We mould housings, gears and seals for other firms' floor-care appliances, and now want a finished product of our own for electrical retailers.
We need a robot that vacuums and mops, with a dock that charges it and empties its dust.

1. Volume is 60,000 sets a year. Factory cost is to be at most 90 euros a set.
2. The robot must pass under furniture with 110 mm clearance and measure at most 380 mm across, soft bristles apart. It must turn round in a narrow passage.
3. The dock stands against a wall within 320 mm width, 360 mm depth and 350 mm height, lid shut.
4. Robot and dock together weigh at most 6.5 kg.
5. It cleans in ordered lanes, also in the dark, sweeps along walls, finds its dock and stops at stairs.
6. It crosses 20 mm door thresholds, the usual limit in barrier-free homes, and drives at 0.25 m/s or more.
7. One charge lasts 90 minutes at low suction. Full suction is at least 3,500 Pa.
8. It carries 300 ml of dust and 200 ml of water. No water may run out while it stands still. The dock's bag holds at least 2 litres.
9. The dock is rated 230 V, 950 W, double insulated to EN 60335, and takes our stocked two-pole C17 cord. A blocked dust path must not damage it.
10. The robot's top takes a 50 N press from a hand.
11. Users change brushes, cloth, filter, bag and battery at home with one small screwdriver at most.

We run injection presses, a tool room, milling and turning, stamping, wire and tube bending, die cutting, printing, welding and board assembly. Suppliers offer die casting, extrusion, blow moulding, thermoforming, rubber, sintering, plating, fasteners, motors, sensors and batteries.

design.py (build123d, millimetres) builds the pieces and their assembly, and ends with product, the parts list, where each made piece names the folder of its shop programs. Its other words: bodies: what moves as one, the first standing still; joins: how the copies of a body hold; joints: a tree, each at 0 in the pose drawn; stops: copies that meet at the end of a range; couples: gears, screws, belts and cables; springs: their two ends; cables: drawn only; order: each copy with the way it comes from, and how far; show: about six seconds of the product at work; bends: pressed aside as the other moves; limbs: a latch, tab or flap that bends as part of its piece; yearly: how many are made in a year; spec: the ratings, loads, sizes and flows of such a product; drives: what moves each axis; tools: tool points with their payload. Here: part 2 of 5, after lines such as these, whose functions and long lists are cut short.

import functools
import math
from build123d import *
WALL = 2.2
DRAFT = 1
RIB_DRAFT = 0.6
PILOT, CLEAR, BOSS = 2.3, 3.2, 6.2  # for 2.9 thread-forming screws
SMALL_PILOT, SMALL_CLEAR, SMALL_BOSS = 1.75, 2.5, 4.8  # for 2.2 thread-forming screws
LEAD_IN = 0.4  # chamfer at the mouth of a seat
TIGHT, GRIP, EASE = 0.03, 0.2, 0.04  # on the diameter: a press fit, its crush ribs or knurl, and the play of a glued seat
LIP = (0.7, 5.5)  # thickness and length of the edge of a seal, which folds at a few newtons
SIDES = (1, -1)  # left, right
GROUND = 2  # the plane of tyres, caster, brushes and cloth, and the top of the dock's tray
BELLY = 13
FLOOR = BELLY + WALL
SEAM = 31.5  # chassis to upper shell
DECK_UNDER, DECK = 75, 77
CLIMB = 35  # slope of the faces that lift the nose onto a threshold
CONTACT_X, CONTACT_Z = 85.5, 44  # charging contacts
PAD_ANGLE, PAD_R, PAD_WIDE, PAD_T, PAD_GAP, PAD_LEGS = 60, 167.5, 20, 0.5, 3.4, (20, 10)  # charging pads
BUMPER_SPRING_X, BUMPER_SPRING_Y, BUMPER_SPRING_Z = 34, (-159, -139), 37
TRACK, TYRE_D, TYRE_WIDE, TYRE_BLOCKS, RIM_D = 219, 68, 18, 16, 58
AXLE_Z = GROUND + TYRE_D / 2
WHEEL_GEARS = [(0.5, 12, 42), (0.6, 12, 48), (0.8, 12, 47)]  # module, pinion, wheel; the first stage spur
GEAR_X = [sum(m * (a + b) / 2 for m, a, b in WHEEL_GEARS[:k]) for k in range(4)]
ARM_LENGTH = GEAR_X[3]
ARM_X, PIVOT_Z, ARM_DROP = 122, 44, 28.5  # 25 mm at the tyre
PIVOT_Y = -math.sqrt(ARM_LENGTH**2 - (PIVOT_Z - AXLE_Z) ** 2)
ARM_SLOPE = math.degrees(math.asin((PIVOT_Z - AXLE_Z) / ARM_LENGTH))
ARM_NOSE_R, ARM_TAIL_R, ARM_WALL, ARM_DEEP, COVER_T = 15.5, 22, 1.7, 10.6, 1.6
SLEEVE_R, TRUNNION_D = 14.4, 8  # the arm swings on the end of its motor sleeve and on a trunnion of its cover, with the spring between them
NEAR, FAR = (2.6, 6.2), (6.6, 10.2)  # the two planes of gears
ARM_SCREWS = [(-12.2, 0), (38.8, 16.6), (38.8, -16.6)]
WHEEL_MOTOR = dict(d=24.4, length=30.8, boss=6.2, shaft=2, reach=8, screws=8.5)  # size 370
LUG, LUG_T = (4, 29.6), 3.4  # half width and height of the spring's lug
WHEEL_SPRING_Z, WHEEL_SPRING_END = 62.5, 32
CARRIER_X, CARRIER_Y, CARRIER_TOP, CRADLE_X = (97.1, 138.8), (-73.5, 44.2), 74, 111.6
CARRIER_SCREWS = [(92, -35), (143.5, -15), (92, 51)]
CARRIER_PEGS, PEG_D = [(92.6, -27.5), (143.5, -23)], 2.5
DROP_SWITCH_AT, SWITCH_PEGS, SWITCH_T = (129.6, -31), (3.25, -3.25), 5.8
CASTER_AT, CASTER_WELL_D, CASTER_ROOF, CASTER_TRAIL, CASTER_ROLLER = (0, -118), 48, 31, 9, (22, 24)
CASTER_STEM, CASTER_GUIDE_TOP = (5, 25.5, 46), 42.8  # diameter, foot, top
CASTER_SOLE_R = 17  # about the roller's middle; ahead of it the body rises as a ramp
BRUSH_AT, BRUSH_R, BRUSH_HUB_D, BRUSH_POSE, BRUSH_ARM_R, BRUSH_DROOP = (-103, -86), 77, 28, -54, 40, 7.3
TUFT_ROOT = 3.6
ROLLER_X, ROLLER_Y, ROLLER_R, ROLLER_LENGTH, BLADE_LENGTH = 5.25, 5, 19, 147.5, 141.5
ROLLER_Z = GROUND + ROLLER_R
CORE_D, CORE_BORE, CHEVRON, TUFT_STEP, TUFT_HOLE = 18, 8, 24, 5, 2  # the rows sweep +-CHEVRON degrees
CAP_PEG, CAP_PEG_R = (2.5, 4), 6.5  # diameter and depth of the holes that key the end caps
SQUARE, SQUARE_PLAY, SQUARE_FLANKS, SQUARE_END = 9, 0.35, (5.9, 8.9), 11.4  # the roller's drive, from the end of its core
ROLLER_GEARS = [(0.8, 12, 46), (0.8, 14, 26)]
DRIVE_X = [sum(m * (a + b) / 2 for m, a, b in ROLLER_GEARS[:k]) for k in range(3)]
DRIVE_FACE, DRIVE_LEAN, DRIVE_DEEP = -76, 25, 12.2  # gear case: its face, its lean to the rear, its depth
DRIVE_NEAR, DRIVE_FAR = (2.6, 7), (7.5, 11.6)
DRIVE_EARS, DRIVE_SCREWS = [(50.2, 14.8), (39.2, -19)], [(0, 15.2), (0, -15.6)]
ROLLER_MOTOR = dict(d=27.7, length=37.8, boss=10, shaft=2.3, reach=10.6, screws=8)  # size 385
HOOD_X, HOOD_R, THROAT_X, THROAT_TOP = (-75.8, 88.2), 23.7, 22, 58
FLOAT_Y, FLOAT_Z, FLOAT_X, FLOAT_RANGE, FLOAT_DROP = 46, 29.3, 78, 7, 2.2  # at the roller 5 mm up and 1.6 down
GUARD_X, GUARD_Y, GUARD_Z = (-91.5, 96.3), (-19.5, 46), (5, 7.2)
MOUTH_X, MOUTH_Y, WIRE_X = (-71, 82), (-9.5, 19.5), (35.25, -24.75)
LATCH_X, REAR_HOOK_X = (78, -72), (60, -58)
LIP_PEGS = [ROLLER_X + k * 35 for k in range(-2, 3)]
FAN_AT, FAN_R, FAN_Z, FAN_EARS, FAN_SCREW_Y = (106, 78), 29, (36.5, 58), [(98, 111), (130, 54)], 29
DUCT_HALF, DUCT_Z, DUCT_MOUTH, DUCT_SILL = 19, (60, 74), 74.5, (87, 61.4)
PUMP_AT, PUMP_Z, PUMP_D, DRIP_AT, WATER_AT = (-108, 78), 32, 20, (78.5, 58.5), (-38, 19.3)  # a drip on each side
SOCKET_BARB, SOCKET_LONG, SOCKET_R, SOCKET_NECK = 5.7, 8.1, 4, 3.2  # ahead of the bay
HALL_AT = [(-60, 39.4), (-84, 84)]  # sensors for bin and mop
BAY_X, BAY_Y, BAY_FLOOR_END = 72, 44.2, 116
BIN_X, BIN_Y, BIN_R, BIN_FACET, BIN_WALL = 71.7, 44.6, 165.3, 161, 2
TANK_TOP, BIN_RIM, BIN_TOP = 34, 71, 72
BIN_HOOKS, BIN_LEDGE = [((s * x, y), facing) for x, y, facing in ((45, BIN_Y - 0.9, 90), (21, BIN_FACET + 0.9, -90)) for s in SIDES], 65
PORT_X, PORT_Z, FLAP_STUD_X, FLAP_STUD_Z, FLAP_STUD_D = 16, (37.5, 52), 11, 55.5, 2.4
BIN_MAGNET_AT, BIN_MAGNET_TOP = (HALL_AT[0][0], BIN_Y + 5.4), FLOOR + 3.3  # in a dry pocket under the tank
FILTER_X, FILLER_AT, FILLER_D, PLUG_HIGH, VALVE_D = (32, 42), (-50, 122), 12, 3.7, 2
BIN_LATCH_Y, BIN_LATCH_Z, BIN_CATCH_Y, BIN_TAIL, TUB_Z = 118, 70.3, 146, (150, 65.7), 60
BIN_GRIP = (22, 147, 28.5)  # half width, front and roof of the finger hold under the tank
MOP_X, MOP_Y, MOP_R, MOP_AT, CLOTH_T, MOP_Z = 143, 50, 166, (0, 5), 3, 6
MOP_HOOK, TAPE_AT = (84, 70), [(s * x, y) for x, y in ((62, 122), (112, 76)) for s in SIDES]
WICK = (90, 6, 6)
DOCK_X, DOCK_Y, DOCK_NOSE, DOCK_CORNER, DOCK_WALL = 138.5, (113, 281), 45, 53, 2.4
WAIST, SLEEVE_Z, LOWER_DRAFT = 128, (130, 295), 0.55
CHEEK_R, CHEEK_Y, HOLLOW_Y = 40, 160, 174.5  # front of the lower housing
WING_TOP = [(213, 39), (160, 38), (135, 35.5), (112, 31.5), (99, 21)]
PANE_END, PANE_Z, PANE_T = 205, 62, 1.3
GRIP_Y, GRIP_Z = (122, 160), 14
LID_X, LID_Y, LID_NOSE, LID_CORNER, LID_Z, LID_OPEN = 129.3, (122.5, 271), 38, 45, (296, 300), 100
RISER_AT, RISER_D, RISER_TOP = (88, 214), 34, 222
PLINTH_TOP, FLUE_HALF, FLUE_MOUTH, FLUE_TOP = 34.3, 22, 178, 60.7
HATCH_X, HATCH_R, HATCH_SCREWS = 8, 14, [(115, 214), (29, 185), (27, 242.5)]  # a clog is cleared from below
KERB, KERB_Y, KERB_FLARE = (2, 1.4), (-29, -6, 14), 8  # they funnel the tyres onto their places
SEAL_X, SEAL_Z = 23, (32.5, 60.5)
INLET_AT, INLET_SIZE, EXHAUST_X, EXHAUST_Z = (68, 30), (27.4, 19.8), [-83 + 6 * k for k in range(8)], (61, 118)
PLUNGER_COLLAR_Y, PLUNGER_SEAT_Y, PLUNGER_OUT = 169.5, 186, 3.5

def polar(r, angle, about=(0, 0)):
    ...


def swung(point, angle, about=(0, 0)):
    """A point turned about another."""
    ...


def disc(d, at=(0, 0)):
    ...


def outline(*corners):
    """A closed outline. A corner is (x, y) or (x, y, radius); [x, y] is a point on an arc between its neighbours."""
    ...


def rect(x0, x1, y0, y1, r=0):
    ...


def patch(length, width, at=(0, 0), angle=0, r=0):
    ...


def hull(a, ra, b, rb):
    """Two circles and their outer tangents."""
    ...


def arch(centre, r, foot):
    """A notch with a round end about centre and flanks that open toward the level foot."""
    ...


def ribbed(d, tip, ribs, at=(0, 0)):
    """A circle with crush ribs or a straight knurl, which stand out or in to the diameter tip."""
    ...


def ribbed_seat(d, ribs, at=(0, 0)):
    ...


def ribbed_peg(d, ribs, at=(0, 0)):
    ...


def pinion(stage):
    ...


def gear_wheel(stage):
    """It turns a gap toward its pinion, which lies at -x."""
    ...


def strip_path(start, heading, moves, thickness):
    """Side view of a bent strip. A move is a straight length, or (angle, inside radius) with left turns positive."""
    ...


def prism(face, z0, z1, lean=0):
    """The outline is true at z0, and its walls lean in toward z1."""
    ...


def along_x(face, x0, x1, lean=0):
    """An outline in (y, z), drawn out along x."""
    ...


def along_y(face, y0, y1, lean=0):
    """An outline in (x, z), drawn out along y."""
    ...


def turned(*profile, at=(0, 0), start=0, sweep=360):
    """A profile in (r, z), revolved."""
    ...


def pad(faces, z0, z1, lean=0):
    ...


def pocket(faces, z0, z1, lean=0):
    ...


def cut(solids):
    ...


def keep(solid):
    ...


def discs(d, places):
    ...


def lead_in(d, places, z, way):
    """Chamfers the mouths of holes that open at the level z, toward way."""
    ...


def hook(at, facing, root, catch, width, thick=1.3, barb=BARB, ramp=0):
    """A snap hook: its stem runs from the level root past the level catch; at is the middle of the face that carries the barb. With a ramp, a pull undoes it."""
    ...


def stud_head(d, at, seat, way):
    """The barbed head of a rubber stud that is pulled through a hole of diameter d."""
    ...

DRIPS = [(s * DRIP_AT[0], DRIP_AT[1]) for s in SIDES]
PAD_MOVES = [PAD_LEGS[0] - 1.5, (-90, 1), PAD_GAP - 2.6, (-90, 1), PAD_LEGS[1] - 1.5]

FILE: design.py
def make_charging_pad():
    """A clip over the shell's lower edge, where the chassis' rim shuts it in."""
    with BuildPart() as clip:
        add(along_y(strip_path((PAD_T / 2, PAD_LEGS[0]), -90, PAD_MOVES, PAD_T), -PAD_WIDE / 2, PAD_WIDE / 2))
    return clip.part


# Robot: wheel modules

def arm_outline(inset=0):
    return hull((0, 0), ARM_NOSE_R - inset, (ARM_LENGTH, 0), ARM_TAIL_R - inset)

def arm_case(side):
    axle, pins = (ARM_LENGTH, 0), [(x, 0) for x in GEAR_X[1:3]]
    upright = Rot(0, 0, side * ARM_SLOPE)
    with BuildPart() as case:
        pad(arm_outline(), 0, ARM_DEEP, RIB_DRAFT)
        pad(upright * outline((-LUG[0], side * 12), (LUG[0], side * 12), (LUG[0], side * LUG[1], 1), (-LUG[0], side * LUG[1], 3)), 0, LUG_T, RIB_DRAFT)
        pocket(arm_outline(ARM_WALL), ARM_DEEP, WALL, RIB_DRAFT)
        pad(discs(SMALL_BOSS, ARM_SCREWS), ARM_DEEP, WALL - 1, -RIB_DRAFT)
        add(turned((12.35, 0), (ARM_NOSE_R - 0.2, 0), (ARM_NOSE_R - 0.3, -7.9), (SLEEVE_R, -7.9), (SLEEVE_R - 0.2, -26), (12.9, -26), (12.6, -25.5)))  # motor sleeve and journal
        pad(disc(20, axle), 0, -5.2, DRAFT)
        pad(disc(4.4, pins[1]), 0.5, -0.9)
        pocket(ribbed_seat(15.95, 9, axle), -4, WALL + 1, -RIB_DRAFT)  # seat of bearing 688
        pocket([disc(13, axle), disc(WHEEL_MOTOR["boss"] + 0.1), *discs(2.8, [(0, s * WHEEL_MOTOR["screws"]) for s in SIDES])], WALL + 1, -6)
        pocket(discs(2 - TIGHT, pins), WALL + 1, 0.2)  # blind, as in the cover: the pins cannot walk out
        lead_in(2, pins, WALL, 1)
        lead_in(16.2, axle, WALL, 1)
        pocket(discs(SMALL_PILOT + 0.05, ARM_SCREWS), ARM_DEEP, WALL, RIB_DRAFT)
        pocket(upright * disc(2, (1.2, side * (WHEEL_SPRING_Z - PIVOT_Z))), -1, LUG_T + 1)  # eye for the spring's hook
    return case.part


def make_left_arm():
    return arm_case(1)


def make_right_arm():
    return arm_case(-1)


def make_arm_cover():
    axle, pins, top = (ARM_LENGTH, 0), [(x, 0) for x in GEAR_X[1:3]], ARM_DEEP + COVER_T
    with BuildPart() as cover:
        pad(arm_outline(0.1), ARM_DEEP, top)
        add(turned((19.1, ARM_DEEP + 0.5), (20.15, ARM_DEEP + 0.5), (20.1, ARM_DEEP - 1.5), (19.15, ARM_DEEP - 1.5), at=axle, start=-90, sweep=180))  # lap that keeps the grease in
        pad(discs(4.4, pins), top - 0.5, top + 1.1)
        pocket(discs(2.05, pins), ARM_DEEP - 1, top + 0.2)
        pocket([disc(6.2, axle), *discs(SMALL_CLEAR, ARM_SCREWS)], ARM_DEEP - 1, top + 1)
        lead_in(2.05, pins, ARM_DEEP, -1)
        lead_in(6.2, axle, ARM_DEEP, -1)
        r, shoulder, end = TRUNNION_D / 2, CARRIER_X[1] - ARM_X - 2.45, CARRIER_X[1] - ARM_X
        add(turned((0, top), (r + 1.6, top), (r + 1.5, shoulder), (r, shoulder), (r, end - LEAD_IN), (r - LEAD_IN, end), (0, end)))  # trunnion
        cut(turned((0, ARM_DEEP), (r - 0.4, ARM_DEEP), (r - 0.5, top + 0.3), (r - 1.7, shoulder - 0.5), (r - 1.8, end - 1.6), (0, end - 1.6)))
    return cover.part


def motor_pinion(stage, motor, teeth, hub):
    """It is pressed on until the shaft meets the floor of its bore; the knurl bites in."""
    with BuildPart() as gear:
        pad(pinion(stage), *teeth)
        pad(disc(stage[0] * (stage[1] - 2.4)), *hub)
        pocket(disc(motor["shaft"]), hub[0] - 1, motor["reach"])
        lead_in(motor["shaft"], (0, 0), hub[0], -1)
    return gear.part


def make_wheel_pinion():
    return motor_pinion(WHEEL_GEARS[0], WHEEL_MOTOR, NEAR, (NEAR[0], WHEEL_MOTOR["reach"] + 1))


def cluster_gear(driven, driving, wheel_z, pinion_z, ends, pin):
    """A wheel with the next stage's pinion, on a steel pin."""
    way = math.copysign(1, pinion_z[0] - wheel_z[0])
    back, face = wheel_z[:: int(way)]
    hub_d, rim_d = driving[0] * (driving[1] - 3), driven[0] * (driven[2] - 8)
    with BuildPart() as gear:
        pad(gear_wheel(driven), back, face)
        pad(pinion(driving), face, pinion_z[way > 0])
        pad(disc(hub_d - 1), *ends)
        pocket(disc(rim_d) - disc(hub_d + 1), back, back + way * 1.5, 3)
        pocket(disc(pin + 0.1), ends[0] - 1, ends[1] + 1)
    return gear.part


def make_first_gear():
    return cluster_gear(*WHEEL_GEARS[:2], NEAR, FAR, (WALL + 0.1, ARM_DEEP - 0.1), 2)


def make_second_gear():
    return cluster_gear(*WHEEL_GEARS[1:], FAR, NEAR, (WALL + 0.1, ARM_DEEP - 0.1), 2)


def make_output_gear():
    """Its shaft runs in the ball bearing and the cover, and ends in the square that drives the wheel."""
    with BuildPart() as gear:
        pad(gear_wheel(WHEEL_GEARS[2]), *NEAR)
        pocket(disc(31) - disc(11), NEAR[1], NEAR[1] - 1.4, 3)
        add(turned((0, -4), (4, -4), (4, 1), (5.1, 1), (5.2, NEAR[0] + 1), (4.3, NEAR[0] + 1), (4.1, ARM_DEEP - 0.3), (3, ARM_DEEP - 0.3), (3, ARM_DEEP + COVER_T - 0.3), (2.7, ARM_DEEP + COVER_T), (0, ARM_DEEP + COVER_T)))
        pad(ribbed_peg(8, 8), 1, -3.4)
        pad(patch(5.6, 5.6, r=0.6), -4, -14, RIB_DRAFT)
        pocket(disc(3.8), ARM_DEEP + 3, -3, DRAFT)
        pocket(disc(PILOT), -15, -2)
    return gear.part


WHEEL_Z = TRACK / 2 - ARM_X  # the tyre's middle, along the arm's z


def make_wheel_hub():
    r, half, web = RIM_D / 2, TYRE_WIDE / 2, WHEEL_Z - 1.7
    with BuildPart() as hub:
        add(turned((0, web - 2), (r - 2, web - 2), (r - 1.8, WHEEL_Z - half), (r - 0.2, WHEEL_Z - half), (r, WHEEL_Z), (r - 0.2, WHEEL_Z + half), (r - 1.7, WHEEL_Z + half), (r - 2, web), (5.3, web), (5.1, -4), (0, -4)))
        pad([patch(r - 6, 1.3, polar(r / 2 + 1.6, a), a) for a in range(0, 360, 60)], web - 1, web + 4, RIB_DRAFT)  # spokes
        pocket(patch(5.7, 5.7, r=0.5), -4, web, RIB_DRAFT)
        pocket(disc(CLEAR), web + 1, web - 3)
    return hub.part


def make_tyre():
    r, half, step = TYRE_D / 2, TYRE_WIDE / 2, 360 / TYRE_BLOCKS
    with BuildPart() as tyre:
        add(turned((RIM_D / 2, WHEEL_Z), (RIM_D / 2 - 0.2, WHEEL_Z - half), (r - 2.5, WHEEL_Z - half), (r - 2.2, WHEEL_Z), (r - 2.5, WHEEL_Z + half), (RIM_D / 2 - 0.2, WHEEL_Z + half)))
        for s in SIDES:  # two staggered rows of blocks
            block = turned((r - 3, WHEEL_Z), (r, WHEEL_Z), (r - 0.2, WHEEL_Z + s * half, 0.6), (r - 3, WHEEL_Z + s * half), start=-step * 0.28, sweep=step * 0.56)
            add([Rot(0, 0, (k + (s < 0) / 2) * step) * block for k in range(TYRE_BLOCKS)])
    return tyre.part


def wheel_carrier(side):
    """The hood over a wheel: the upper halves of the arm's bearing, its stops, the spring's post and the cap of the float's pivot."""
    (x0, x1), (y0, y1), roof = CARRIER_X, CARRIER_Y, CARRIER_TOP - 2
    stop_y, stop_z = swung((PIVOT_Y + LUG[0], PIVOT_Z + LUG[1] - 1), -ARM_DROP, (PIVOT_Y, PIVOT_Z))
    with BuildPart() as carrier:
        pad(rect(x0, x1, y0, y1, 4), SEAM, CARRIER_TOP, RIB_DRAFT)
        ears = [hull(CARRIER_SCREWS[0], 4.5, (x0 + 2, CARRIER_SCREWS[0][1] + 2), 5), hull(CARRIER_SCREWS[1], 4.5, (x1 - 2, CARRIER_SCREWS[1][1]), 6),
                outline((FLOAT_X + 2.2, FLOAT_Y - 4, 1), (x0 - 2, FLOAT_Y - 4), (x0 + 1, y1 - 8), (x0 + 9, y1 - 1), (x0, 56, 3), (FLOAT_X + 2.2, 56, 3))]
        pad(ears + [hull(peg, 3.5, (x, peg[1]), 4) for peg, x in zip(CARRIER_PEGS, (x0 + 2, x1 - 2))], SEAM, SEAM + WALL)
        pocket(rect(x0 + 2, x1 - 2, y0 + 2, y1 - 2, 2), SEAM, roof, RIB_DRAFT)
        pad(rect(CRADLE_X, CRADLE_X + 2.2, y0 + 1.2, PIVOT_Y + 17.5), roof + 1, 38, RIB_DRAFT)
        pad(rect(128.5, x1 - 1.2, -1, 1), AXLE_Z + ARM_TAIL_R - 0.07, roof + 1, -RIB_DRAFT)
        stop = outline((ARM_X - 1.3, 0), (ARM_X + 1.8, 0), (ARM_X + 1.8, 1.05), (ARM_X + 1, 1.1), (ARM_X + 1, 10), (ARM_X - 1.3, 10))
        pad(Pos(0, stop_y + 0.05) * stop, stop_z - 0.4, roof + 1, -RIB_DRAFT)  # stop of the dropped arm, with its buttress
        pad(rect(ARM_X + 0.9, ARM_X + 2.5, WHEEL_SPRING_END + 2, y1 - 1.2), WHEEL_SPRING_Z + 1, roof + 1, -RIB_DRAFT)  # web that ties the spring's post to the wall
        pad(patch(3.4, 3.6, (ARM_X + LUG_T / 2, WHEEL_SPRING_END + 1.85), r=1), WHEEL_SPRING_Z - 4, roof + 1, -RIB_DRAFT)
        pad([ribbed_peg(2, 4, (DROP_SWITCH_AT[0] + dx, DROP_SWITCH_AT[1])) for dx in SWITCH_PEGS], roof + 1, roof - 5)
        cut([along_x(arch((PIVOT_Y, PIVOT_Z), r, SEAM - 1), x - 1, x + 4) for r, x in ((SLEEVE_R - 0.07, x0), (SLEEVE_R + 0.3, CRADLE_X), (TRUNNION_D / 2 + 0.1, x1 - 2))])  # the middle one only takes end thrust
        pocket([rect(ARM_X - 2, 131, 4, 26, 2), rect(ARM_X - 2, 134, -24, -8, 2), rect(ARM_X - 1, ARM_X + LUG_T + 1, PIVOT_Y - 5, PIVOT_Y + 12, 1)], roof - 1, CARRIER_TOP + 1)
        pocket(rect(x0 - 1, x0 + 6, -23, -16), roof - 5, CARRIER_TOP + 1, -DRAFT)  # the drop switch's lead leaves here
        pocket(discs(CLEAR, CARRIER_SCREWS), SEAM - 1, SEAM + 3)
        pocket(discs(PEG_D + 0.1, CARRIER_PEGS), SEAM - 1, SEAM + 3)
        if side < 0:
            mirror(about=Plane.YZ, mode=Mode.REPLACE)
    return carrier.part


def make_left_carrier():
    return wheel_carrier(1)


def make_right_carrier():
    return wheel_carrier(-1)


def coil(d, wire, length):
    with BuildPart() as spring:
        pad(disc(d) - disc(d - 2 * wire), 0, length)
    return spring.part


WHEEL_SPRING = dict(d=6, wire=0.8, length=WHEEL_SPRING_END - PIVOT_Y - LUG[0])  # pulls with 20 N
BUMPER_SPRING = dict(d=5, wire=0.4, length=BUMPER_SPRING_Y[1] - BUMPER_SPRING_Y[0])
CONTACT_SPRING = dict(d=5, wire=0.4, length=PLUNGER_SEAT_Y - PLUNGER_COLLAR_Y - 1.6)


def make_wheel_spring():
    return coil(**WHEEL_SPRING)


def make_bumper_spring():
    return coil(**BUMPER_SPRING)


def make_contact_spring():
    return coil(**CONTACT_SPRING)


# Robot: caster and side brush

CASTER_AXLE, CASTER_RIM = (CASTER_TRAIL, GROUND + CASTER_ROLLER[0] / 2), CASTER_ROOF - 1


def caster_axle_pin():
    return along_x(disc(3, CASTER_AXLE), -40, 40)


def caster_ramp(inset):
    """All that lies over the cone of the caster's nose, less inset."""
    apex = GROUND + 6 - CASTER_SOLE_R * math.tan(math.radians(CLIMB)) + inset / math.cos(math.radians(CLIMB))
    rim = polar(2 * CASTER_WELL_D, CLIMB, (0, apex))
    return turned((0, apex), rim, (0, rim[1]), at=(0, CASTER_TRAIL), start=90)


def make_caster_body(sides=True):
    """A bowl, open above, with the roller's pocket in its underside; only its hub bears on the chassis."""
    r, top, half, roof = CASTER_WELL_D / 2 - 2, CASTER_RIM, CASTER_ROLLER[1] / 2 + 0.7, GROUND + CASTER_ROLLER[0] + 1
    with BuildPart() as hollow:
        add(turned((0, GROUND + 8), (r - 2.4, GROUND + 8, 7), (r - 2, top + 1), (0, top + 1), start=90))
        keep(caster_ramp(2))
        fillet(hollow.edges(Select.NEW), 2)
        pocket(rect(-half - 2, half + 2, -5.2, 30), 5, roof + 2, RIB_DRAFT)
        pocket(patch(60, 5, (0, CASTER_AXLE[0])), 5, CASTER_AXLE[1] + 3, RIB_DRAFT)  # seats of the axle
    with BuildPart() as body:
        add(turned((0, GROUND + 6), (r - 0.5, GROUND + 6, 9), (r, top), (0, top), start=90))
        keep(caster_ramp(0))
        fillet(body.edges(Select.NEW), 4)
        cut(hollow.part)
        pocket(rect(-half, half, -2.8, 30), 5, roof, RIB_DRAFT)
        pad(disc(9.2), CASTER_ROOF - 0.05, roof + 1, -RIB_DRAFT)
        pocket(ribbed_seat(CASTER_STEM[0], 6), CASTER_ROOF + 1, roof - 1)
        if sides:
            cut(caster_axle_pin())
    return body.part


def make_caster_roller():
    r, half = CASTER_ROLLER[0] / 2, CASTER_ROLLER[1] / 2
    with BuildPart() as roller:
        add(turned((1.6, 0), (1.72, -half), (3.4, -half), (3.6, -1), (r - 3.3, -1), (r - 3.1, -half + 0.3), (r - 1.8, -half + 0.3), [r, 0], (r - 1.8, half - 0.3), (r - 3.1, half - 0.3), (r - 3.3, 1), (3.6, 1), (3.4, half), (1.72, half)))
    return roller.part


STEM_GROOVE = (4, CASTER_GUIDE_TOP + 0.1, CASTER_GUIDE_TOP + 1.6)  # for an O-ring 4 x 1, which lets the caster be pulled out for cleaning


def make_caster_stem():
    (d, foot, top), (groove, g0, g1) = CASTER_STEM, STEM_GROOVE
    with BuildPart() as stem:
        add(turned((0, foot), (d / 2 - 0.4, foot), (d / 2, foot + 0.4), (d / 2, g0), (groove / 2, g0), (groove / 2, g1), (d / 2, g1), (d / 2, top - 0.4), (d / 2 - 0.4, top), (0, top)))
    return stem.part


BRUSH_TOP = BELLY - 0.7


def brush_line(r):
    """Height of a side brush arm's underside."""
    return BRUSH_TOP - 3 - (r - BRUSH_HUB_D / 2) * math.tan(math.radians(BRUSH_DROOP)) * 0.8


def make_brush_hub():
    r, end = BRUSH_HUB_D / 2, BRUSH_ARM_R
    with BuildPart() as hub:
        add(turned((0, 5), (8, 5, 6), (r, BRUSH_TOP - 3), (r, BRUSH_TOP), (r - 2, BRUSH_TOP), (r - 2.4, BRUSH_TOP - 2.4), (7.2, 7.2), (5.2, 7.2), (5, BRUSH_TOP), (0, BRUSH_TOP)))
        arm = along_y(outline((r - 1.5, BRUSH_TOP - 3), (r + 1, BRUSH_TOP - 3), (end, brush_line(end)), (end, brush_line(end) + 2.6), (r + 1, BRUSH_TOP), (r - 1.5, BRUSH_TOP)), -2.8, 2.8)
        add([Rot(0, 0, a) * arm for a in (0, 120, 240)])
        pocket([disc(TUFT_ROOT + EASE, polar(end - 3, a)) for a in (0, 120, 240)], 0, BRUSH_TOP)
        pocket(patch(5.1, 5.1), BRUSH_TOP + 1, 8.6)
        pocket(disc(5), 4, 7)
        pocket(disc(SMALL_CLEAR), 6, 9)
    return hub.part


def make_brush_tuft():
    end = BRUSH_ARM_R
    with BuildPart() as tuft:
        add(along_y(outline((end - 5, brush_line(end - 5)), (end - 5, brush_line(end - 5) - 1.2), (end + 18, GROUND + 1.3), (BRUSH_R, GROUND), (BRUSH_R, GROUND + 1.6), (end + 18, GROUND + 2.9), (end + 0.2, brush_line(end) + 1.6), (end + 0.2, brush_line(end + 0.2))), -4, 4))
        keep(prism(outline((end - 6, -1.8), (BRUSH_R + 1, -3.4), (BRUSH_R + 1, 3.4), (end - 6, 1.8)), 0, BELLY))
        pad(disc(TUFT_ROOT, (end - 3, 0)), brush_line(end - 3) - 0.5, brush_line(end - 3) + 2.4)  # its fused root
    return tuft.part


# Robot: main roller; the gear case's own z runs outboard, its x from the motor to the roller

DRIVE_PLACE = Plane((DRIVE_FACE, *polar(DRIVE_X[2], 90 - DRIVE_LEAN, (ROLLER_Y, ROLLER_Z))), x_dir=(0, *polar(-1, 90 - DRIVE_LEAN)), z_dir=(-1, 0, 0)).location
DRIVE_EAR_PLACES = [tuple((DRIVE_PLACE * Pos(*at)).position)[1:] for at in DRIVE_EARS]
HOOD_LEDGE = FLOOR + 2


def hood_profile(r, foot):
    return outline((ROLLER_Y - r - 0.02 * (ROLLER_Z - foot), foot), polar(r, 177, (ROLLER_Y, ROLLER_Z)), [ROLLER_Y, ROLLER_Z + r], polar(r, 3, (ROLLER_Y, ROLLER_Z)), (ROLLER_Y + r + 0.02 * (ROLLER_Z - foot), foot))


def throat_pin():
    return along_y(rect(-PORT_X - 1.5, PORT_X + 1.5, PORT_Z[0] - 1.5, PORT_Z[1] + 1.5, 3.5), ROLLER_Y + HOOD_R - 6, FLOAT_Y)


def make_roller_housing(sides=True):
    (x0, x1), y0, y1 = HOOD_X, ROLLER_Y - HOOD_R, ROLLER_Y + HOOD_R
    with BuildPart() as housing:
        add(along_x(hood_profile(HOOD_R, FLOOR), x0 - 1, x1 + 1) & prism(rect(x0, x1, -50, 50), FLOOR, 60, RIB_DRAFT))
        pad(rect(x0, x1, y0 - 0.2, y1 + 0.2), FLOOR, GUARD_Z[1], RIB_DRAFT)
        pad(rect(x0 + 0.5, x1 - 0.5, y0 - 1.6, y1 + 1.6), FLOOR, HOOD_LEDGE)  # the guard's hooks catch on this ledge
        heel, toe = [swung((y0 - out, FLOOR), -FLOAT_DROP, (FLOAT_Y, FLOAT_Z)) for out in (1.3, 8)]
        add([along_x(outline((y0 + 0.5, FLOOR + 1), (y0 - 1.5, FLOOR + 1), heel, toe, (toe[0] + 0.1, toe[1] + 2), (y0 + 0.5, toe[1] + 2)), x - 5, x + 5) for x in (4, 52)])  # with the robot lifted they rest on the chassis
        pad(rect(-THROAT_X, THROAT_X, ROLLER_Y - 2, y1 + 0.8, 2), FLOOR, THROAT_TOP, DRAFT)
        under = along_x(outline((y1 + 4, FLOOR), (60, FLOOR), (60, 30), (FLOAT_Y + 4, FLOAT_Z - 5)), -100, 100)
        for s in SIDES:  # float arms
            corners = [(69.5, y1 - 5), (72.5, y1 - 5), (72.5, 35.8), (FLOAT_X + 1.5, 35.8), (FLOAT_X + 1.5, FLOAT_Y + 3.5), (FLOAT_X - 1.5, FLOAT_Y + 3.5), (FLOAT_X - 1.5, 38.8), (69.5, 38.8)]
            add(prism(outline(*[(s * x, y) for x, y in corners]), FLOOR, FLOAT_Z + 3.5, RIB_DRAFT) - under)
        cut(along_x(hood_profile(HOOD_R - WALL, GUARD_Z[0]), x0, x1) & prism(rect(x0 + 2, x1 - 2, -50, 50), GUARD_Z[0], 60, RIB_DRAFT))
        pocket(rect(WALL - THROAT_X, THROAT_X - WALL, ROLLER_Y + 0.2, y1 - 2.5, 1), GUARD_Z[0], THROAT_TOP - WALL, RIB_DRAFT)
        cut([along_x(arch((ROLLER_Y, ROLLER_Z), r, GUARD_Z[0]), x - 4, x + 4) for r, x in ((12.7, x0), (7.15, x1))])
        if sides:
            add([along_x(disc(4, (FLOAT_Y, FLOAT_Z)), s * FLOAT_X, s * (FLOAT_X + 6.5)) for s in SIDES])
            add([along_x(disc(SMALL_BOSS, at), DRIVE_FACE - DRIVE_DEEP + 2, x0 + 1.5, -RIB_DRAFT) for at in DRIVE_EAR_PLACES])
            cut([throat_pin(), *[along_x(disc(SMALL_PILOT, at), DRIVE_FACE - DRIVE_DEEP, x0 - 1) for at in DRIVE_EAR_PLACES]])
    return housing.part


def drive_outline(inset=0):
    middle = (DRIVE_X[1], 0)
    a, c = [math.degrees(math.acos(step / span)) for step, span in ((-8.4, DRIVE_X[1]), (7.9, DRIVE_X[2] - DRIVE_X[1]))]
    motor, big, small, end = 13.2 - inset, 21.6 - inset, 13.7 - inset, (DRIVE_X[2], 0)
    return outline(polar(motor, a), [-motor, 0], polar(motor, -a), polar(big, -a, middle), list(polar(big, -90, middle)), polar(big, -c, middle), polar(small, -c, end), [end[0] + small, 0],
                   polar(small, c, end), polar(big, c, middle), list(polar(big, 90, middle)), polar(big, a, middle))


def drive_ears():
    return [hull((x, y), 3, (x - (x > 20) * 5, y * 0.6), 3.6) for x, y in DRIVE_EARS + DRIVE_SCREWS]


def make_roller_gear_case():
    socket = (DRIVE_X[2], 0)
    with BuildPart() as case:
        pad(drive_outline(), DRIVE_DEEP, 0, RIB_DRAFT)
        pad(drive_ears(), DRIVE_DEEP, DRIVE_DEEP - 2, 2)
        pad(discs(SMALL_BOSS, DRIVE_SCREWS), DRIVE_DEEP - 1, 0, RIB_DRAFT)
        pad([disc(25, socket)], 0, -4.2, DRAFT)
        pocket(drive_outline(1.8), DRIVE_DEEP, WALL, RIB_DRAFT)
        pocket(ribbed_seat(20.95, 9, socket), -3.2, WALL + 1, -RIB_DRAFT)  # seat of bearing 6702
        pocket([disc(19, socket), disc(ROLLER_MOTOR["boss"] + 0.1), disc(3 - TIGHT, (DRIVE_X[1], 0)), *discs(2.8, [(0, s * ROLLER_MOTOR["screws"]) for s in SIDES])], WALL + 1, -6)
        pocket(discs(SMALL_PILOT + 0.05, DRIVE_SCREWS), DRIVE_DEEP, 2, RIB_DRAFT)
        pocket(discs(SMALL_CLEAR, DRIVE_EARS), DRIVE_DEEP + 1, DRIVE_DEEP - 3)
        lead_in(21.2, socket, WALL, 1)
        lead_in(3, (DRIVE_X[1], 0), WALL, 1)
    return case.part


def make_roller_gear_cover():
    with BuildPart() as cover:
        pad([drive_outline(), *drive_ears()], DRIVE_DEEP, DRIVE_DEEP + COVER_T)
        pad(disc(5.6, (DRIVE_X[1], 0)), DRIVE_DEEP + 1, DRIVE_DEEP + COVER_T + 1.1)
        pocket(disc(3.05, (DRIVE_X[1], 0)), DRIVE_DEEP - 1, DRIVE_DEEP + COVER_T + 0.2)  # it carries the pin's outer end and shuts it in
        lead_in(3.05, (DRIVE_X[1], 0), DRIVE_DEEP, -1)
        pocket(discs(SMALL_CLEAR, DRIVE_EARS + DRIVE_SCREWS), DRIVE_DEEP - 1, DRIVE_DEEP + 3)
    return cover.part


def make_roller_pinion():
    return motor_pinion(ROLLER_GEARS[0], ROLLER_MOTOR, DRIVE_FAR, (DRIVE_FAR[0] - 2.5, DRIVE_FAR[1]))


def make_roller_cluster():
    return cluster_gear(*ROLLER_GEARS, DRIVE_FAR, DRIVE_NEAR, (WALL + 0.1, DRIVE_DEEP - 0.1), 3)


def make_socket_gear():
    """Its square socket takes the roller's end."""
    core_end = DRIVE_FACE - ROLLER_X + ROLLER_LENGTH / 2
    socket, throat = patch(SQUARE + SQUARE_PLAY, SQUARE + SQUARE_PLAY, r=1.6), core_end + SQUARE_FLANKS[0]
    with BuildPart() as gear:
        pad(gear_wheel(ROLLER_GEARS[1]), *DRIVE_NEAR)
        add(turned((0, -3.6), (7.2, -3.6), (7.5, -3.2), (7.5, 0.8), (8.2, 0.8), (8.2, DRIVE_NEAR[0]), (0, DRIVE_NEAR[0])))
        pocket(disc(15), DRIVE_NEAR[1], DRIVE_NEAR[1] - 1.3, 3)
        pad(ribbed_peg(15, 8), 0.8, -2.8)
        pocket(socket, throat, -4, -10)
        pocket(socket, throat, core_end + SQUARE_END + 0.3, RIB_DRAFT)
    return gear.part


def chevron(z):
    """The angle by which a row leads, along the roller."""
    return CHEVRON * (1 - 4 * abs(z) / ROLLER_LENGTH)


TUFT_Z = [z for k in range(-13, 14) if all(abs((z := k * TUFT_STEP) + ROLLER_X - x) > 2 for x in WIRE_X)]  # none where the guard's wires cross


def tuft_place(z):
    return Rot(0, 0, chevron(z)) * Pos(0, 0, z)


def core_envelope(half, play=0):
    return prism(disc(CORE_D + 2 * play), -half, half)


CAP_PEGS = [(0, s * CAP_PEG_R) for s in SIDES]


def make_roller_core(holes=True):
    """A length of thick tube, drilled through its wall for the tufts and their staples, and at its ends for the pegs of the caps."""
    half = ROLLER_LENGTH / 2
    with BuildPart() as core:
        pad(disc(CORE_D) - disc(CORE_BORE), -half, half)
        if holes:
            cut([prism(disc(CAP_PEG[0], at), s * half, s * (half - CAP_PEG[1])) for at in CAP_PEGS for s in SIDES])
            cut([Rot(0, 0, row) * tuft_place(z) * along_x(disc(TUFT_HOLE), CORE_BORE / 2 - 1, CORE_D) for z in TUFT_Z for row in (0, 180)])
    return core.part


def make_roller_blades():
    """Two chevron blades, each on a strip, and the rings that tie them, moulded over the core."""
    half, sweep = BLADE_LENGTH / 2, 4.5
    with BuildPart() as blades:
        for s in SIDES:
            row = outline((-s * sweep - 1.1, 0), (s * sweep - 1.1, half), (s * sweep + 1.1, half), (-s * sweep + 1.1, 0), (s * sweep + 1.1, -half), (s * sweep - 1.1, -half))
            add([along_y(row, 0, s * ROLLER_R, DRAFT), along_y(patch(13.4, BLADE_LENGTH - 2), 0, s * CORE_D, 2) & core_envelope(half, 1)])
        keep(prism(disc(2 * ROLLER_R - 2), -half, half))
        cut([prism(disc(50) - disc(27), x - ROLLER_X - 1.2, x - ROLLER_X + 1.2) for x in WIRE_X])
        for s in SIDES:
            add(turned((0, s * half), (CORE_D / 2 + 1, s * half), (CORE_D / 2 + 1, s * (half - 3)), (CORE_D / 2 - 1, s * (half - 4)), (0, s * (half - 4))))
        cut(core_envelope(half + 1))
    return blades.part


def make_bristle_row():
    """Tufts whose tips spread until they almost meet."""
    with BuildPart() as row:
        add([tuft_place(z) * along_x(disc(TUFT_HOLE + 0.04), CORE_BORE / 2 + 1.5, 10.5) for z in TUFT_Z])
        add([tuft_place(z) * along_y(outline((9.5, -0.9), (ROLLER_R - 0.1, -2.2), (ROLLER_R - 0.1, 2.2), (9.5, 0.9)), -0.8, 0.8) for z in TUFT_Z])
        add([Solid.make_cylinder(0.6, (b - a).length, Plane(a, z_dir=b - a)) for a, b in ((Vector(*polar(11, chevron(p)), p), Vector(*polar(11, chevron(q)), q)) for p, q in zip(TUFT_Z, TUFT_Z[1:]))])  # binding thread
    return row.part


def cap_plug():
    """Plug, pegs and hair guard, which both end caps have."""
    bore, (peg, deep) = CORE_BORE / 2, CAP_PEG
    with BuildPart() as cap:
        add(turned((bore - 1.7, -7.5), (bore - LEAD_IN, -7.5), (bore - 0.05, -7), (bore + TIGHT / 2, 0), (13, 0), (13, 1.6), (7, 2), (0, 2), (0, 0), (bore - 1.8, 0)))
        pad(ribbed(CORE_BORE - 0.3, CORE_BORE + GRIP - 0.05, 6) - disc(CORE_BORE - 2), 0.5, -6)
        add([turned((0, 0), (peg / 2 - 0.02, 0), (peg / 2 - 0.04, 1 - deep), (peg / 2 - LEAD_IN, 0.4 - deep), (0, 0.4 - deep), at=at) for at in CAP_PEGS])
    return cap.part


def make_roller_cap():
    """The driven end: a square with straight flanks and a tapered nose."""
    side = SQUARE - 2 * (SQUARE_FLANKS[1] - 2) * math.tan(math.radians(RIB_DRAFT))
    with BuildPart() as cap:
        add(cap_plug())
        pad(patch(side, side, r=1.6), SQUARE_FLANKS[1], 1.5, -RIB_DRAFT)
        pad(patch(side, side, r=1.6), SQUARE_FLANKS[1], SQUARE_END, 10)
        pocket(disc(4.8), SQUARE_END, 2, DRAFT)
    return cap.part


def make_idle_cap():
    """The idle end: a journal, and a shoulder that runs against the bush and keeps the square home."""
    with BuildPart() as cap:
        add(cap_plug())
        add(turned((0, 2), (4.2, 2), (4, IDLE_GAP - 0.2), (2.97, IDLE_GAP - 0.2), (2.92, 8.8), (2.92 - LEAD_IN, 9.2), (0, 9.2)))
        pocket(disc(2.6), 0, 7.8, DRAFT)
    return cap.part


IDLE_GAP = 3.6
IDLE_X = ROLLER_X + ROLLER_LENGTH / 2 + IDLE_GAP


def make_idle_block():
    """It holds the roller's bush and stands on the guard."""
    with BuildPart() as block:
        pad(arch((0, 0), 10.5, GUARD_Z[1] - ROLLER_Z), 0, 3.1)
        pad(disc(14), 3, 8, DRAFT)
        pocket(ribbed_seat(10, 6), -1, 5)
        lead_in(10, (0, 0), 0, -1)
        pocket(disc(8), 4, 9)
    return block.part


GUARD_HOOKS = [((x, ROLLER_Y - HOOD_R - 1.7), 90) for x in LATCH_X] + [((x, ROLLER_Y + HOOD_R + 1.7), -90) for x in REAR_HOOK_X]
WIRE_Y = (MOUTH_Y[0] - 2.5, MOUTH_Y[1] + 8)
LIP_Y = MOUTH_Y[1] + 4


def make_guard():
    (y0, y1), (z0, z1) = GUARD_Y, GUARD_Z
    with BuildPart() as guard:
        add(along_x(outline((y0, z0 + 1), (y0 + 3, z0), (33, z0, 20), (y1, z0 + 4.5), (y1, z1 + 4.5), (32.7, z1, 18), (y0, z1)), *GUARD_X))
        pad([rect(x - 5.5, x + 5.5, y0 - 7, y0 + 3.5, 1.5) for x in LATCH_X], z0 + 0.7, z1)  # finger tabs
        pad([patch(9, 2, (x, y0 - 5.2), r=0.5) for x in LATCH_X], z0 + 1, z0)  # and their bars
        pad([patch(1.8, 4, (x, LIP_Y)) for x in (HOOD_X[0] + 3.1, HOOD_X[1] - 3.1)], z1, z1 + 2.2, 2)  # they centre it in the hood
        pocket([rect(*MOUTH_X, *MOUTH_Y, 1), *[patch(1.7, 7.4, polar(0.65, facing, at), facing) for at, facing in GUARD_HOOKS]], z0 - 1, z1 + 1)
        add([hook(at, facing, z1 - 1, HOOD_LEDGE + 0.05, 6, barb=0.7) for at, facing in GUARD_HOOKS])
        pocket([*discs(GUARD_WIRE["d"] + EASE, [(x, y) for x in WIRE_X for y in WIRE_Y]), *discs(2, [(x, LIP_Y) for x in LIP_PEGS])], z0 - 1, z1 + 1)
        pocket(discs(2.4, [(x, y) for x in WIRE_X for y in WIRE_Y]), z0 - 1, z0 + 0.5)
    return guard.part


def make_guard_lip(heads=True):
    """The rubber lip behind the mouth, with its five studs."""
    z0 = GUARD_Z[0]
    with BuildPart() as lip:
        add(along_x(outline((MOUTH_Y[1] - 0.5, GROUND + 0.3), (MOUTH_Y[1] + 0.5, GROUND + 0.3), (LIP_Y + 2.5, z0 - 1.6), (LIP_Y + 2.5, z0), (MOUTH_Y[1] + 2, z0), (MOUTH_Y[1] - 0.5, GROUND + 1.2)), MOUTH_X[0] - 1, MOUTH_X[1] + 1))
        pocket([rect(x - 0.7, x + 0.7, 0, 40) for x in WIRE_X], z0 + 1, z0 - 1.1)
        pad(discs(2, [(x, LIP_Y) for x in LIP_PEGS]), z0 - 0.5, GUARD_Z[1])
        if heads:
            add([stud_head(2, (x, LIP_Y), GUARD_Z[1], 1) for x in LIP_PEGS])
    return lip.part


GUARD_WIRE = dict(d=1, leg=1.6, radius=1, span=WIRE_Y[1] - WIRE_Y[0])


def make_guard_wire():
    """A staple along y; z = 0 is the middle of its bar."""
    d, leg, r, span = GUARD_WIRE.values()
    with BuildPart() as wire:
        with BuildLine(Plane.YZ) as path:
            FilletPolyline((0, leg + r), (0, 0), (span, 0), (span, leg + r), radius=r)
        with BuildSketch(Plane.XY.offset(leg + r)):
            Circle(d / 2)
        sweep(path=path.line)
    return wire.part


def make_throat_seal():
    """A soft sleeve from the roller's throat to the bin's inlet."""
    ring = lambda grow: rect(-PORT_X - grow, PORT_X + grow, PORT_Z[0] - grow, PORT_Z[1] + grow, 2 + grow)
    face, edge = ROLLER_Y + HOOD_R + 0.6, BIN_Y + 1.4
    with BuildPart() as seal:
        add([along_y(ring(1.75), face - 2.6, face), along_y(ring(2.8), face, face + 1.2), along_y(ring(1.5), face + 1.2, edge - LIP[1], RIB_DRAFT), along_y(ring(LIP[0]), edge, face)])
        cut(along_y(ring(0), edge, face - 3, -RIB_DRAFT))
    return seal.part

# Robot: air, bin, tank and mop

def duct_outline(inset=0, mouth=DUCT_MOUTH):
    (x, y), r = FAN_AT, DUCT_HALF - inset
    return outline((mouth, y - r), (x, y - r), [x + r, y], (x, y + r), (mouth, y + r))


FAN_SCREWS = [(FAN_AT[0], FAN_AT[1] + s * FAN_SCREW_Y) for s in SIDES]


def make_fan_duct(sides=True):
    """It leads from the bin's outlet to the fan's eye."""
    with BuildPart() as duct:
        pad(duct_outline(), *DUCT_Z, DRAFT)
        pad(hull(FAN_SCREWS[0], 3.8, FAN_SCREWS[1], 3.8), DUCT_Z[0], DUCT_Z[0] + COVER_T)
        pad(discs(5.6, FAN_SCREWS), DUCT_Z[0], FAN_Z[1])  # the screws clamp through these, not through the gasket
        pocket(duct_outline(2, BAY_X), DUCT_Z[0], DUCT_Z[1] - 2, DRAFT)
        if sides:
            pad(rect(DUCT_MOUTH + 0.1, DUCT_SILL[0], FAN_AT[1] - DUCT_HALF + 1, FAN_AT[1] + DUCT_HALF - 1), DUCT_Z[0], DUCT_SILL[1])  # a sill that closes the gasket's round
        pocket(discs(CLEAR, FAN_SCREWS), FAN_Z[1] - 1, DUCT_Z[0] + 3)
    return duct.part


def make_fan_gasket():
    """Squeezed by a third."""
    with BuildPart() as gasket:
        pad(duct_outline(-1) - disc(27, FAN_AT), FAN_Z[1], FAN_Z[1] + 3)
    return gasket.part


def make_battery_pad():
    with BuildPart() as foam:
        pad(patch(20, 50, r=2), 0, 2)
    return foam.part


OUTLET_Z = 60


def make_outlet_gasket():
    """A foam frame between duct and bin."""
    with BuildPart() as gasket:
        pad(patch(2 * DUCT_HALF + 3, 18.4) - patch(2 * DUCT_HALF - 5, 11, r=1), 0, 4)
    return gasket.part


def bin_outline(inset=0):
    x, r, y = BIN_X - inset, BIN_R - inset, BIN_FACET - inset
    back, flat = math.sqrt(r * r - x * x), math.sqrt(r * r - y * y)
    return outline((-x, BIN_Y + inset, 4.5 - inset), (x, BIN_Y + inset, 4.5 - inset), (x, back, 4.5 - inset), list(polar(r, 70)), (flat, y), (-flat, y), list(polar(r, 110)), (-x, back, 4.5 - inset))


def water_pin():
    return along_y(disc(VALVE_D, WATER_AT), 30, BIN_Y + 4)


def make_tank(sides=True):
    with BuildPart() as tank:
        pad(bin_outline(), TANK_TOP, FLOOR + 0.1, RIB_DRAFT)
        pocket(bin_outline(BIN_WALL), TANK_TOP, FLOOR + 0.1 + BIN_WALL, RIB_DRAFT)
        pad([patch(1.8, 60, (x, 100)) for x in (24, -24)], FLOOR + 1, TANK_TOP - 3, RIB_DRAFT)  # baffles
        pad(disc(6 + 2 * BIN_WALL, BIN_MAGNET_AT), BIN_MAGNET_TOP + BIN_WALL, FLOOR + 1, -RIB_DRAFT)  # seat of the magnet
        pocket(disc(6 + EASE, BIN_MAGNET_AT), BIN_MAGNET_TOP, FLOOR, -RIB_DRAFT)
        half, front, roof = BIN_GRIP
        pad(rect(-half - BIN_WALL, half + BIN_WALL, front - BIN_WALL, BIN_FACET - 1), FLOOR + 1, roof + BIN_WALL, RIB_DRAFT)
        cut(prism(rect(-half, half, front, 170), FLOOR, roof, RIB_DRAFT) - prism(rect(-30, 30, BIN_FACET - BIN_WALL, 180), roof + 1, roof - 2, RIB_DRAFT))  # the fingers pull behind its lip
        if sides:
            add(along_y(disc(4.2, WATER_AT), BIN_Y + 1, BIN_Y - 5, 2))
            cut(water_pin())
    return tank.part


def bin_port_pins(y0, y1):
    return [along_y(rect(-PORT_X, PORT_X, *PORT_Z, 2), y0, y1), *[along_y(disc(FLAP_STUD_D, (s * FLAP_STUD_X, FLAP_STUD_Z)), y0, y1) for s in SIDES]]


def make_bin(sides=True):
    """The dust box."""
    floor = TANK_TOP + BIN_WALL
    with BuildPart() as box:
        pad(bin_outline(), BIN_RIM, TANK_TOP, RIB_DRAFT)
        pad([patch(2, 9, polar(1.1, facing, at), facing) for at, facing in BIN_HOOKS], BIN_RIM, BIN_LEDGE, RIB_DRAFT)  # the lid's hooks catch under these
        pad(bin_outline(BIN_WALL + 0.15) - bin_outline(BIN_WALL + 1.4), TANK_TOP + 0.5, TANK_TOP - 1.5)  # tongue for the weld
        pocket(bin_outline(BIN_WALL), BIN_RIM, floor, RIB_DRAFT)
        for x in (FILTER_X[0] - 1, FILTER_X[1] + 1):  # the filter's tracks
            back = math.sqrt((BIN_R - 1.4) ** 2 - x * x)
            pad([rect(x - 0.6, x + 0.6, BIN_Y + 1.2, BIN_Y + 6), rect(x - 0.6, x + 0.6, 152, min(back, BIN_FACET - 1.4))], BIN_RIM - 1, floor - 1, -RIB_DRAFT)
        pad(disc(FILLER_D + 3, FILLER_AT), BIN_RIM, floor - 1, -RIB_DRAFT)
        pocket(disc(FILLER_D, FILLER_AT), BIN_RIM, TANK_TOP - 1, -RIB_DRAFT)
        pocket([patch(10, 2 * DUCT_HALF - 4, (BIN_X, FAN_AT[1]))], OUTLET_Z, BIN_TOP + 1, -DRAFT)
        pocket(rect(-15.4, 15.4, 150, 170), TUB_Z - 0.1, BIN_TOP + 1, -DRAFT)  # the latch's tub passes here
        if sides:
            cut(bin_port_pins(BIN_Y - 1, BIN_Y + 4) + bin_port_pins(BIN_FACET - 4, BIN_FACET + 1))
    return box.part


def make_bin_lid():
    top, screw = BIN_TOP + BIN_WALL, (0, BIN_LATCH_Y)
    with BuildPart() as lid:
        pad(bin_outline(), BIN_TOP, top)
        pad([patch(4.6, 11.4, polar(0.6, facing, at), facing, 0.6) for at, facing in BIN_HOOKS], BIN_TOP, top)
        pocket([patch(1, 8.4, polar(0.3, facing, at), facing) for at, facing in BIN_HOOKS], BIN_TOP - 1, top + 1)
        add([hook(at, facing, BIN_TOP + 0.5, BIN_LEDGE - 0.03, 8, 1, 0.55) for at, facing in BIN_HOOKS])  # a thumbnail lifts the rear two off
        pad(rect(-15.3, 15.3, BIN_LATCH_Y - 9, BIN_FACET), BIN_TOP, TUB_Z, RIB_DRAFT)
        pocket(rect(-13.3, 13.3, BIN_LATCH_Y - 7, 170), top, TUB_Z + BIN_WALL, RIB_DRAFT)
        pad([disc(SMALL_BOSS + 0.6, screw), rect(-13.5, 13.5, BIN_LATCH_Y - 0.8, BIN_LATCH_Y + 0.8)], BIN_LATCH_Z, TUB_Z + 1, -RIB_DRAFT)
        pocket(disc(SMALL_PILOT, screw), BIN_LATCH_Z + 1, TUB_Z + 1.6)
        pocket(disc(FILLER_D + 5.4, FILLER_AT), BIN_TOP - 1, top + 1)
    return lid.part


def make_bin_gasket():
    """It seals the lid to the rim and to the filter, squeezed by a third."""
    with BuildPart() as gasket:
        pad((bin_outline() - bin_outline(4)) + (bin_outline(2) & rect(*FILTER_X, 0, 200)), BIN_TOP - 1.5, BIN_TOP)
        pocket([rect(-15.4, 15.4, 150, 170), patch(4, 2 * DUCT_HALF + 3.2, (DUCT_MOUTH - 2.1, FAN_AT[1]))], BIN_RIM - 1, BIN_TOP + 1)
    return gasket.part


def make_bin_latch():
    """A leaf whose two teeth rise into the deck."""
    z0, z1, end, (step, tail) = BIN_LATCH_Z, BIN_LATCH_Z + 1.6, BIN_FACET + 3, BIN_TAIL
    with BuildPart() as latch:
        add(along_x(outline((BIN_LATCH_Y - 6, z0), (step - 1.7, z0), (step - 1.6, tail), (end, tail), (end, tail + 1.5), (step, tail + 1.5), (step - 0.1, z1), (BIN_LATCH_Y - 6, z1)), -12.8, 12.8))
        add([along_x(outline((BIN_CATCH_Y - 11, z1 - 0.5), (BIN_CATCH_Y + 0.05, z1 - 0.5), (BIN_CATCH_Y, DECK_UNDER + 1.2), (BIN_CATCH_Y - 2, DECK_UNDER + 1.2)), s * 4, s * 5.8) for s in SIDES])
        pocket(disc(SMALL_CLEAR, (0, BIN_LATCH_Y)), z0 - 1, z1 + 1)
    return latch.part


def make_flap(heads=True):
    """It hangs on two studs over the inlet or the emptying port, and opens at 0.4 kPa on a thinned hinge."""
    studs = [(s * FLAP_STUD_X, 0) for s in SIDES]
    with BuildPart() as flap:
        pad(rect(-PORT_X - 2.5, PORT_X + 2.5, PORT_Z[0] - 1.1 - FLAP_STUD_Z, 2.7, 2), 0, 1.2)
        pocket(patch(4 * PORT_X, 1.6, (0, -2.6)), 0.6, 2)
        pad(discs(FLAP_STUD_D + GRIP, studs), 0, -BIN_WALL)
        if heads:
            add([stud_head(FLAP_STUD_D, at, -BIN_WALL, -1) for at in studs])
    return flap.part


def make_fill_plug():
    """It seals the filler and the hole in the lid, carries the tank's vent, and is lifted by its tongue."""
    r, brim = FILLER_D / 2, FILLER_D / 2 + 2.9
    with BuildPart() as plug:
        add(turned((VALVE_D / 2, 2), (r - 1.7, 2), (r - 1.4, -7), (r - 0.4, -7), (r + 0.25, -6), (r + 0.25, 0), (brim - 0.5, 0), (brim, 1), (brim, PLUG_HIGH), (VALVE_D / 2, PLUG_HIGH)))
        pad(rect(brim - 2, brim + 10, -4, 4, 1.5), PLUG_HIGH, PLUG_HIGH - 0.65)
    return plug.part


def make_slit_valve():
    """A bought valve."""
    with BuildPart() as valve:
        add(turned((0.6, -0.5), (1.6, -0.5), (1.6, 0), (VALVE_D / 2 + 0.1, 0), (VALVE_D / 2 + 0.1, 1.2), (VALVE_D / 2 - 0.2, 1.6), (0, 1.6), (0, 1.3), (0.6, 1.3)))
    return valve.part


def socket_pin():
    return along_x(disc(1.8, (0, SOCKET_BARB)), 0, -30)


def make_water_socket(sides=True):
    """An elbow in the bay's wall that takes the tank's spigot."""
    with BuildPart() as socket:
        add(turned((1.8, 0.6), (2.2, 0), (SOCKET_NECK, 0), (SOCKET_NECK, 2.6), (SOCKET_R - 0.1, 2.6), (SOCKET_R, SOCKET_BARB), (SOCKET_R - 0.05, SOCKET_LONG), (0, SOCKET_LONG), (0, SOCKET_BARB + 1.1), (1.7, SOCKET_BARB + 1.1)))
        add(along_x(disc(3.4, (0, SOCKET_BARB)), -3, -10))
        if sides:
            cut(socket_pin())
    return socket.part


def mop_outline(inset=0):
    x, r = MOP_X - inset, MOP_R - inset
    back = MOP_AT[1] + math.sqrt(r * r - x * x)
    return outline((-x, MOP_Y + inset, max(4 - inset, 1)), (x, MOP_Y + inset, max(4 - inset, 1)), (x, back, 20 - inset), [0, MOP_AT[1] + r], (-x, back, 20 - inset))


MOP_HOOKS = [((s * MOP_HOOK[0], MOP_HOOK[1]), 90 - 90 * s) for s in SIDES]


def make_mop_plate():
    top = MOP_Z + 2
    with BuildPart() as plate:
        pad(mop_outline(1), MOP_Z, 23, DRAFT)
        pocket(mop_outline(3), 23, top, DRAFT)
        cut(turned((0, BELLY - 0.05), (140.5, BELLY - 0.05), (165, 23.2), (165, 30), (0, 30)))  # the rim follows the chassis
        pocket(rect(-BAY_X - 3, BAY_X + 3, 100, 200), BELLY + 1, 30, -20)
        pad([patch(WICK[0] + 2.6, WICK[1] + 2.6, at, r=1) for at in DRIPS], top - 1, BELLY - 0.8, RIB_DRAFT)  # seats of the wicks
        pocket([patch(WICK[0] - GRIP, WICK[1] - 2 * GRIP, at, r=0.5) for at in DRIPS], MOP_Z, BELLY, -RIB_DRAFT)
        pad(disc(8.6, HALL_AT[1]) - disc(6, HALL_AT[1]), top - 1, top + 3)  # seat of the magnet
        pocket([patch(1.7, 9.4, polar(0.65, facing, at), facing) for at, facing in MOP_HOOKS], MOP_Z - 1, top + 1)
        add([hook(at, facing, top - 1, FLOOR, 8, 1, 0.55, 0.5) for at, facing in MOP_HOOKS])  # about 20 N pull it off
    return plate.part


def make_wick():
    """It takes a drip and spreads it over its half of the cloth, on which it stands."""
    with BuildPart() as wick:
        pad(patch(*WICK[:2], r=0.5), 0, WICK[2])
    return wick.part


def make_mop_cloth():
    with BuildPart() as cloth:
        pad(mop_outline(), GROUND, GROUND + CLOTH_T)
    return cloth.part


# Dock

def squircle(x, ys, nose, tail, inset):
    """An oblong with one radius at its front corners and another at its back."""
    front, back = (x - inset, ys[0] + inset, nose - inset), (x - inset, ys[1] - inset, tail - inset)
    return outline(front, back, (-back[0], *back[1:]), (-front[0], *front[1:]))


def sleeve_outline(inset=0):
    return squircle(DOCK_X, DOCK_Y, DOCK_NOSE, DOCK_CORNER, inset)


def lid_outline(inset=0):
    return squircle(LID_X, LID_Y, LID_NOSE, LID_CORNER, inset)


def tower_outline(inset=0):
    """The lower housing at its top: round behind, hollow in front between two cheeks."""
    x, back, cheek = DOCK_X - inset, DOCK_Y[1] - inset, (DOCK_X - CHEEK_R, CHEEK_Y + CHEEK_R)
    right = [polar(CHEEK_R - inset, -92, cheek), list(polar(CHEEK_R - inset, -45, cheek)), polar(CHEEK_R - inset, -5, cheek), (x, cheek[1] + 8), (x, back, DOCK_CORNER - inset)]
    return outline(*right, *[type(p)((-p[0], *p[1:])) for p in right[::-1]], [0, HOLLOW_Y + inset])


def tower(inset=0, top=WAIST):
    return prism(tower_outline(inset), WAIST, GROUND, -LOWER_DRAFT) & prism(rect(-200, 200, 0, 300), GROUND, top)


def wing(side, inset=0):
    """A cheek that reaches forward round the robot."""
    r, x = MOP_R + 3 + inset, DOCK_X - inset
    tip = x - (1.5 if inset else 1.2)
    rise = lambda at: MOP_AT[1] + math.sqrt(r * r - at * at)
    corners = [(x, 212), (x, rise(tip)), (tip, rise(tip)), [122, rise(122)], (106 + inset, rise(106 + inset)), (DOCK_X - CHEEK_R + inset, CHEEK_Y + 4), (DOCK_X - CHEEK_R + inset, 212)]
    top = outline(*[(y + inset * (k == len(WING_TOP) - 1) * 0.6, z - inset, 15 * (0 < k < len(WING_TOP) - 1)) for k, (y, z) in enumerate(WING_TOP)], (WING_TOP[-1][0], GROUND), (WING_TOP[0][0], GROUND))
    return prism(outline(*[type(p)((side * p[0], p[1])) for p in corners]), WAIST, GROUND, -LOWER_DRAFT) & along_x(top, -200, 200)


def pane_room(inset=0):
    return along_x(outline((100, PANE_Z + inset), (PANE_END - inset, PANE_Z + inset, 12 - inset), (PANE_END - inset + 1.2, WAIST + 2), (100, WAIST + 2)), -200, 200)


def dock_front_pins():
    return [along_y(rect(-SEAL_X, SEAL_X, *SEAL_Z, 4), 100, FLUE_MOUTH), *[along_y(disc(6.3, (s * CONTACT_X, CONTACT_Z)), 100, 170) for s in SIDES]]


def dock_rear_pins():
    slots = [hull((x, EXHAUST_Z[0]), 1.5, (x, EXHAUST_Z[1]), 1.5) for x in EXHAUST_X]
    return [along_y(face, DOCK_Y[1] - 4, 330) for face in (*slots, patch(*INLET_SIZE, INLET_AT, r=1))]


def make_dock_lower_housing(sides=True):
    with BuildPart() as housing:
        add([tower(), wing(1), wing(-1)])
        cut([tower(DOCK_WALL), wing(1, DOCK_WALL), wing(-1, DOCK_WALL)])
        cut([pane_room(3), pane_room(-0.15) - tower(PANE_T)])
        cut([along_x(outline((GRIP_Y[0] - 2, 0), (GRIP_Y[1] + 1, 0), (GRIP_Y[1], GRIP_Z, 5), (GRIP_Y[0] + 2, GRIP_Z, 5)), s * (DOCK_X - 5), s * 150) for s in SIDES])  # finger holds
        cut(along_x(outline((90, 0), (118, 0), (108, 11, 4), (90, 13)), -150, 150))  # the wings' tips stand clear of the tray
        if sides:
            add([along_y(disc(9, (s * CONTACT_X, CONTACT_Z)), 158, PLUNGER_COLLAR_Y, -DRAFT) - tower(1) for s in SIDES])  # guides of the contacts
            cut(dock_front_pins() + dock_rear_pins())
    return housing.part


def make_dock_window():
    with BuildPart() as window:
        add(tower())
        cut(tower(PANE_T))
        keep(pane_room())
    return window.part


def flue_outline(inset=0, mouth=FLUE_MOUTH):
    (x, y), r = RISER_AT, FLUE_HALF - inset
    return outline((r, mouth), (r, y - r, 6 + inset), (x, y - r), [x + r, y], (x, y + r), (-r, y + r, 30 - inset), (-r, mouth))


def plinth_outline(inset=0):
    (x, y), r = RISER_AT, FLUE_HALF + 1 - inset
    nose = [(x + 8 - 0.56 * inset, r, 15 - inset), (HATCH_SCREWS[0][0] + 9 - inset, 6 - 0.56 * inset, 5 - inset)]
    return outline((-r, FLUE_MOUTH + inset, 3), (52 - inset, FLUE_MOUTH + inset, 3), (52 - inset, y - r, 3), *[(u, y - v, round_) for u, v, round_ in nose], *[(u, y + v, round_) for u, v, round_ in nose[::-1]],
                   (52 - inset, y + r, 3), (52 - inset, 249 - inset, 3), (-r, 249 - inset, 3))


def hatch_outline(grow=0):
    return hull((HATCH_X, RISER_AT[1]), HATCH_R + grow, RISER_AT, HATCH_R + grow)


def kerb(side):
    """It runs inside a tyre, flared toward the front, where it rises as a ramp for the cloth."""
    (wide, high), (front, knee, back), x = KERB, KERB_Y, (TRACK - TYRE_WIDE) / 2 - 0.3
    plan = [(x - KERB_FLARE, front), (x, knee), (x, back), (x - wide, back), (x - wide, knee + 0.3), (x - KERB_FLARE - wide, front)]
    ramps = outline((front - 4, GROUND - 1), (back + 4, GROUND - 1), (back - 5, GROUND + high), (front + 5, GROUND + high))
    return prism(outline(*[(side * u, v) for u, v in plan]), GROUND - 1, GROUND + high + 1) & along_x(ramps, -150, 150)
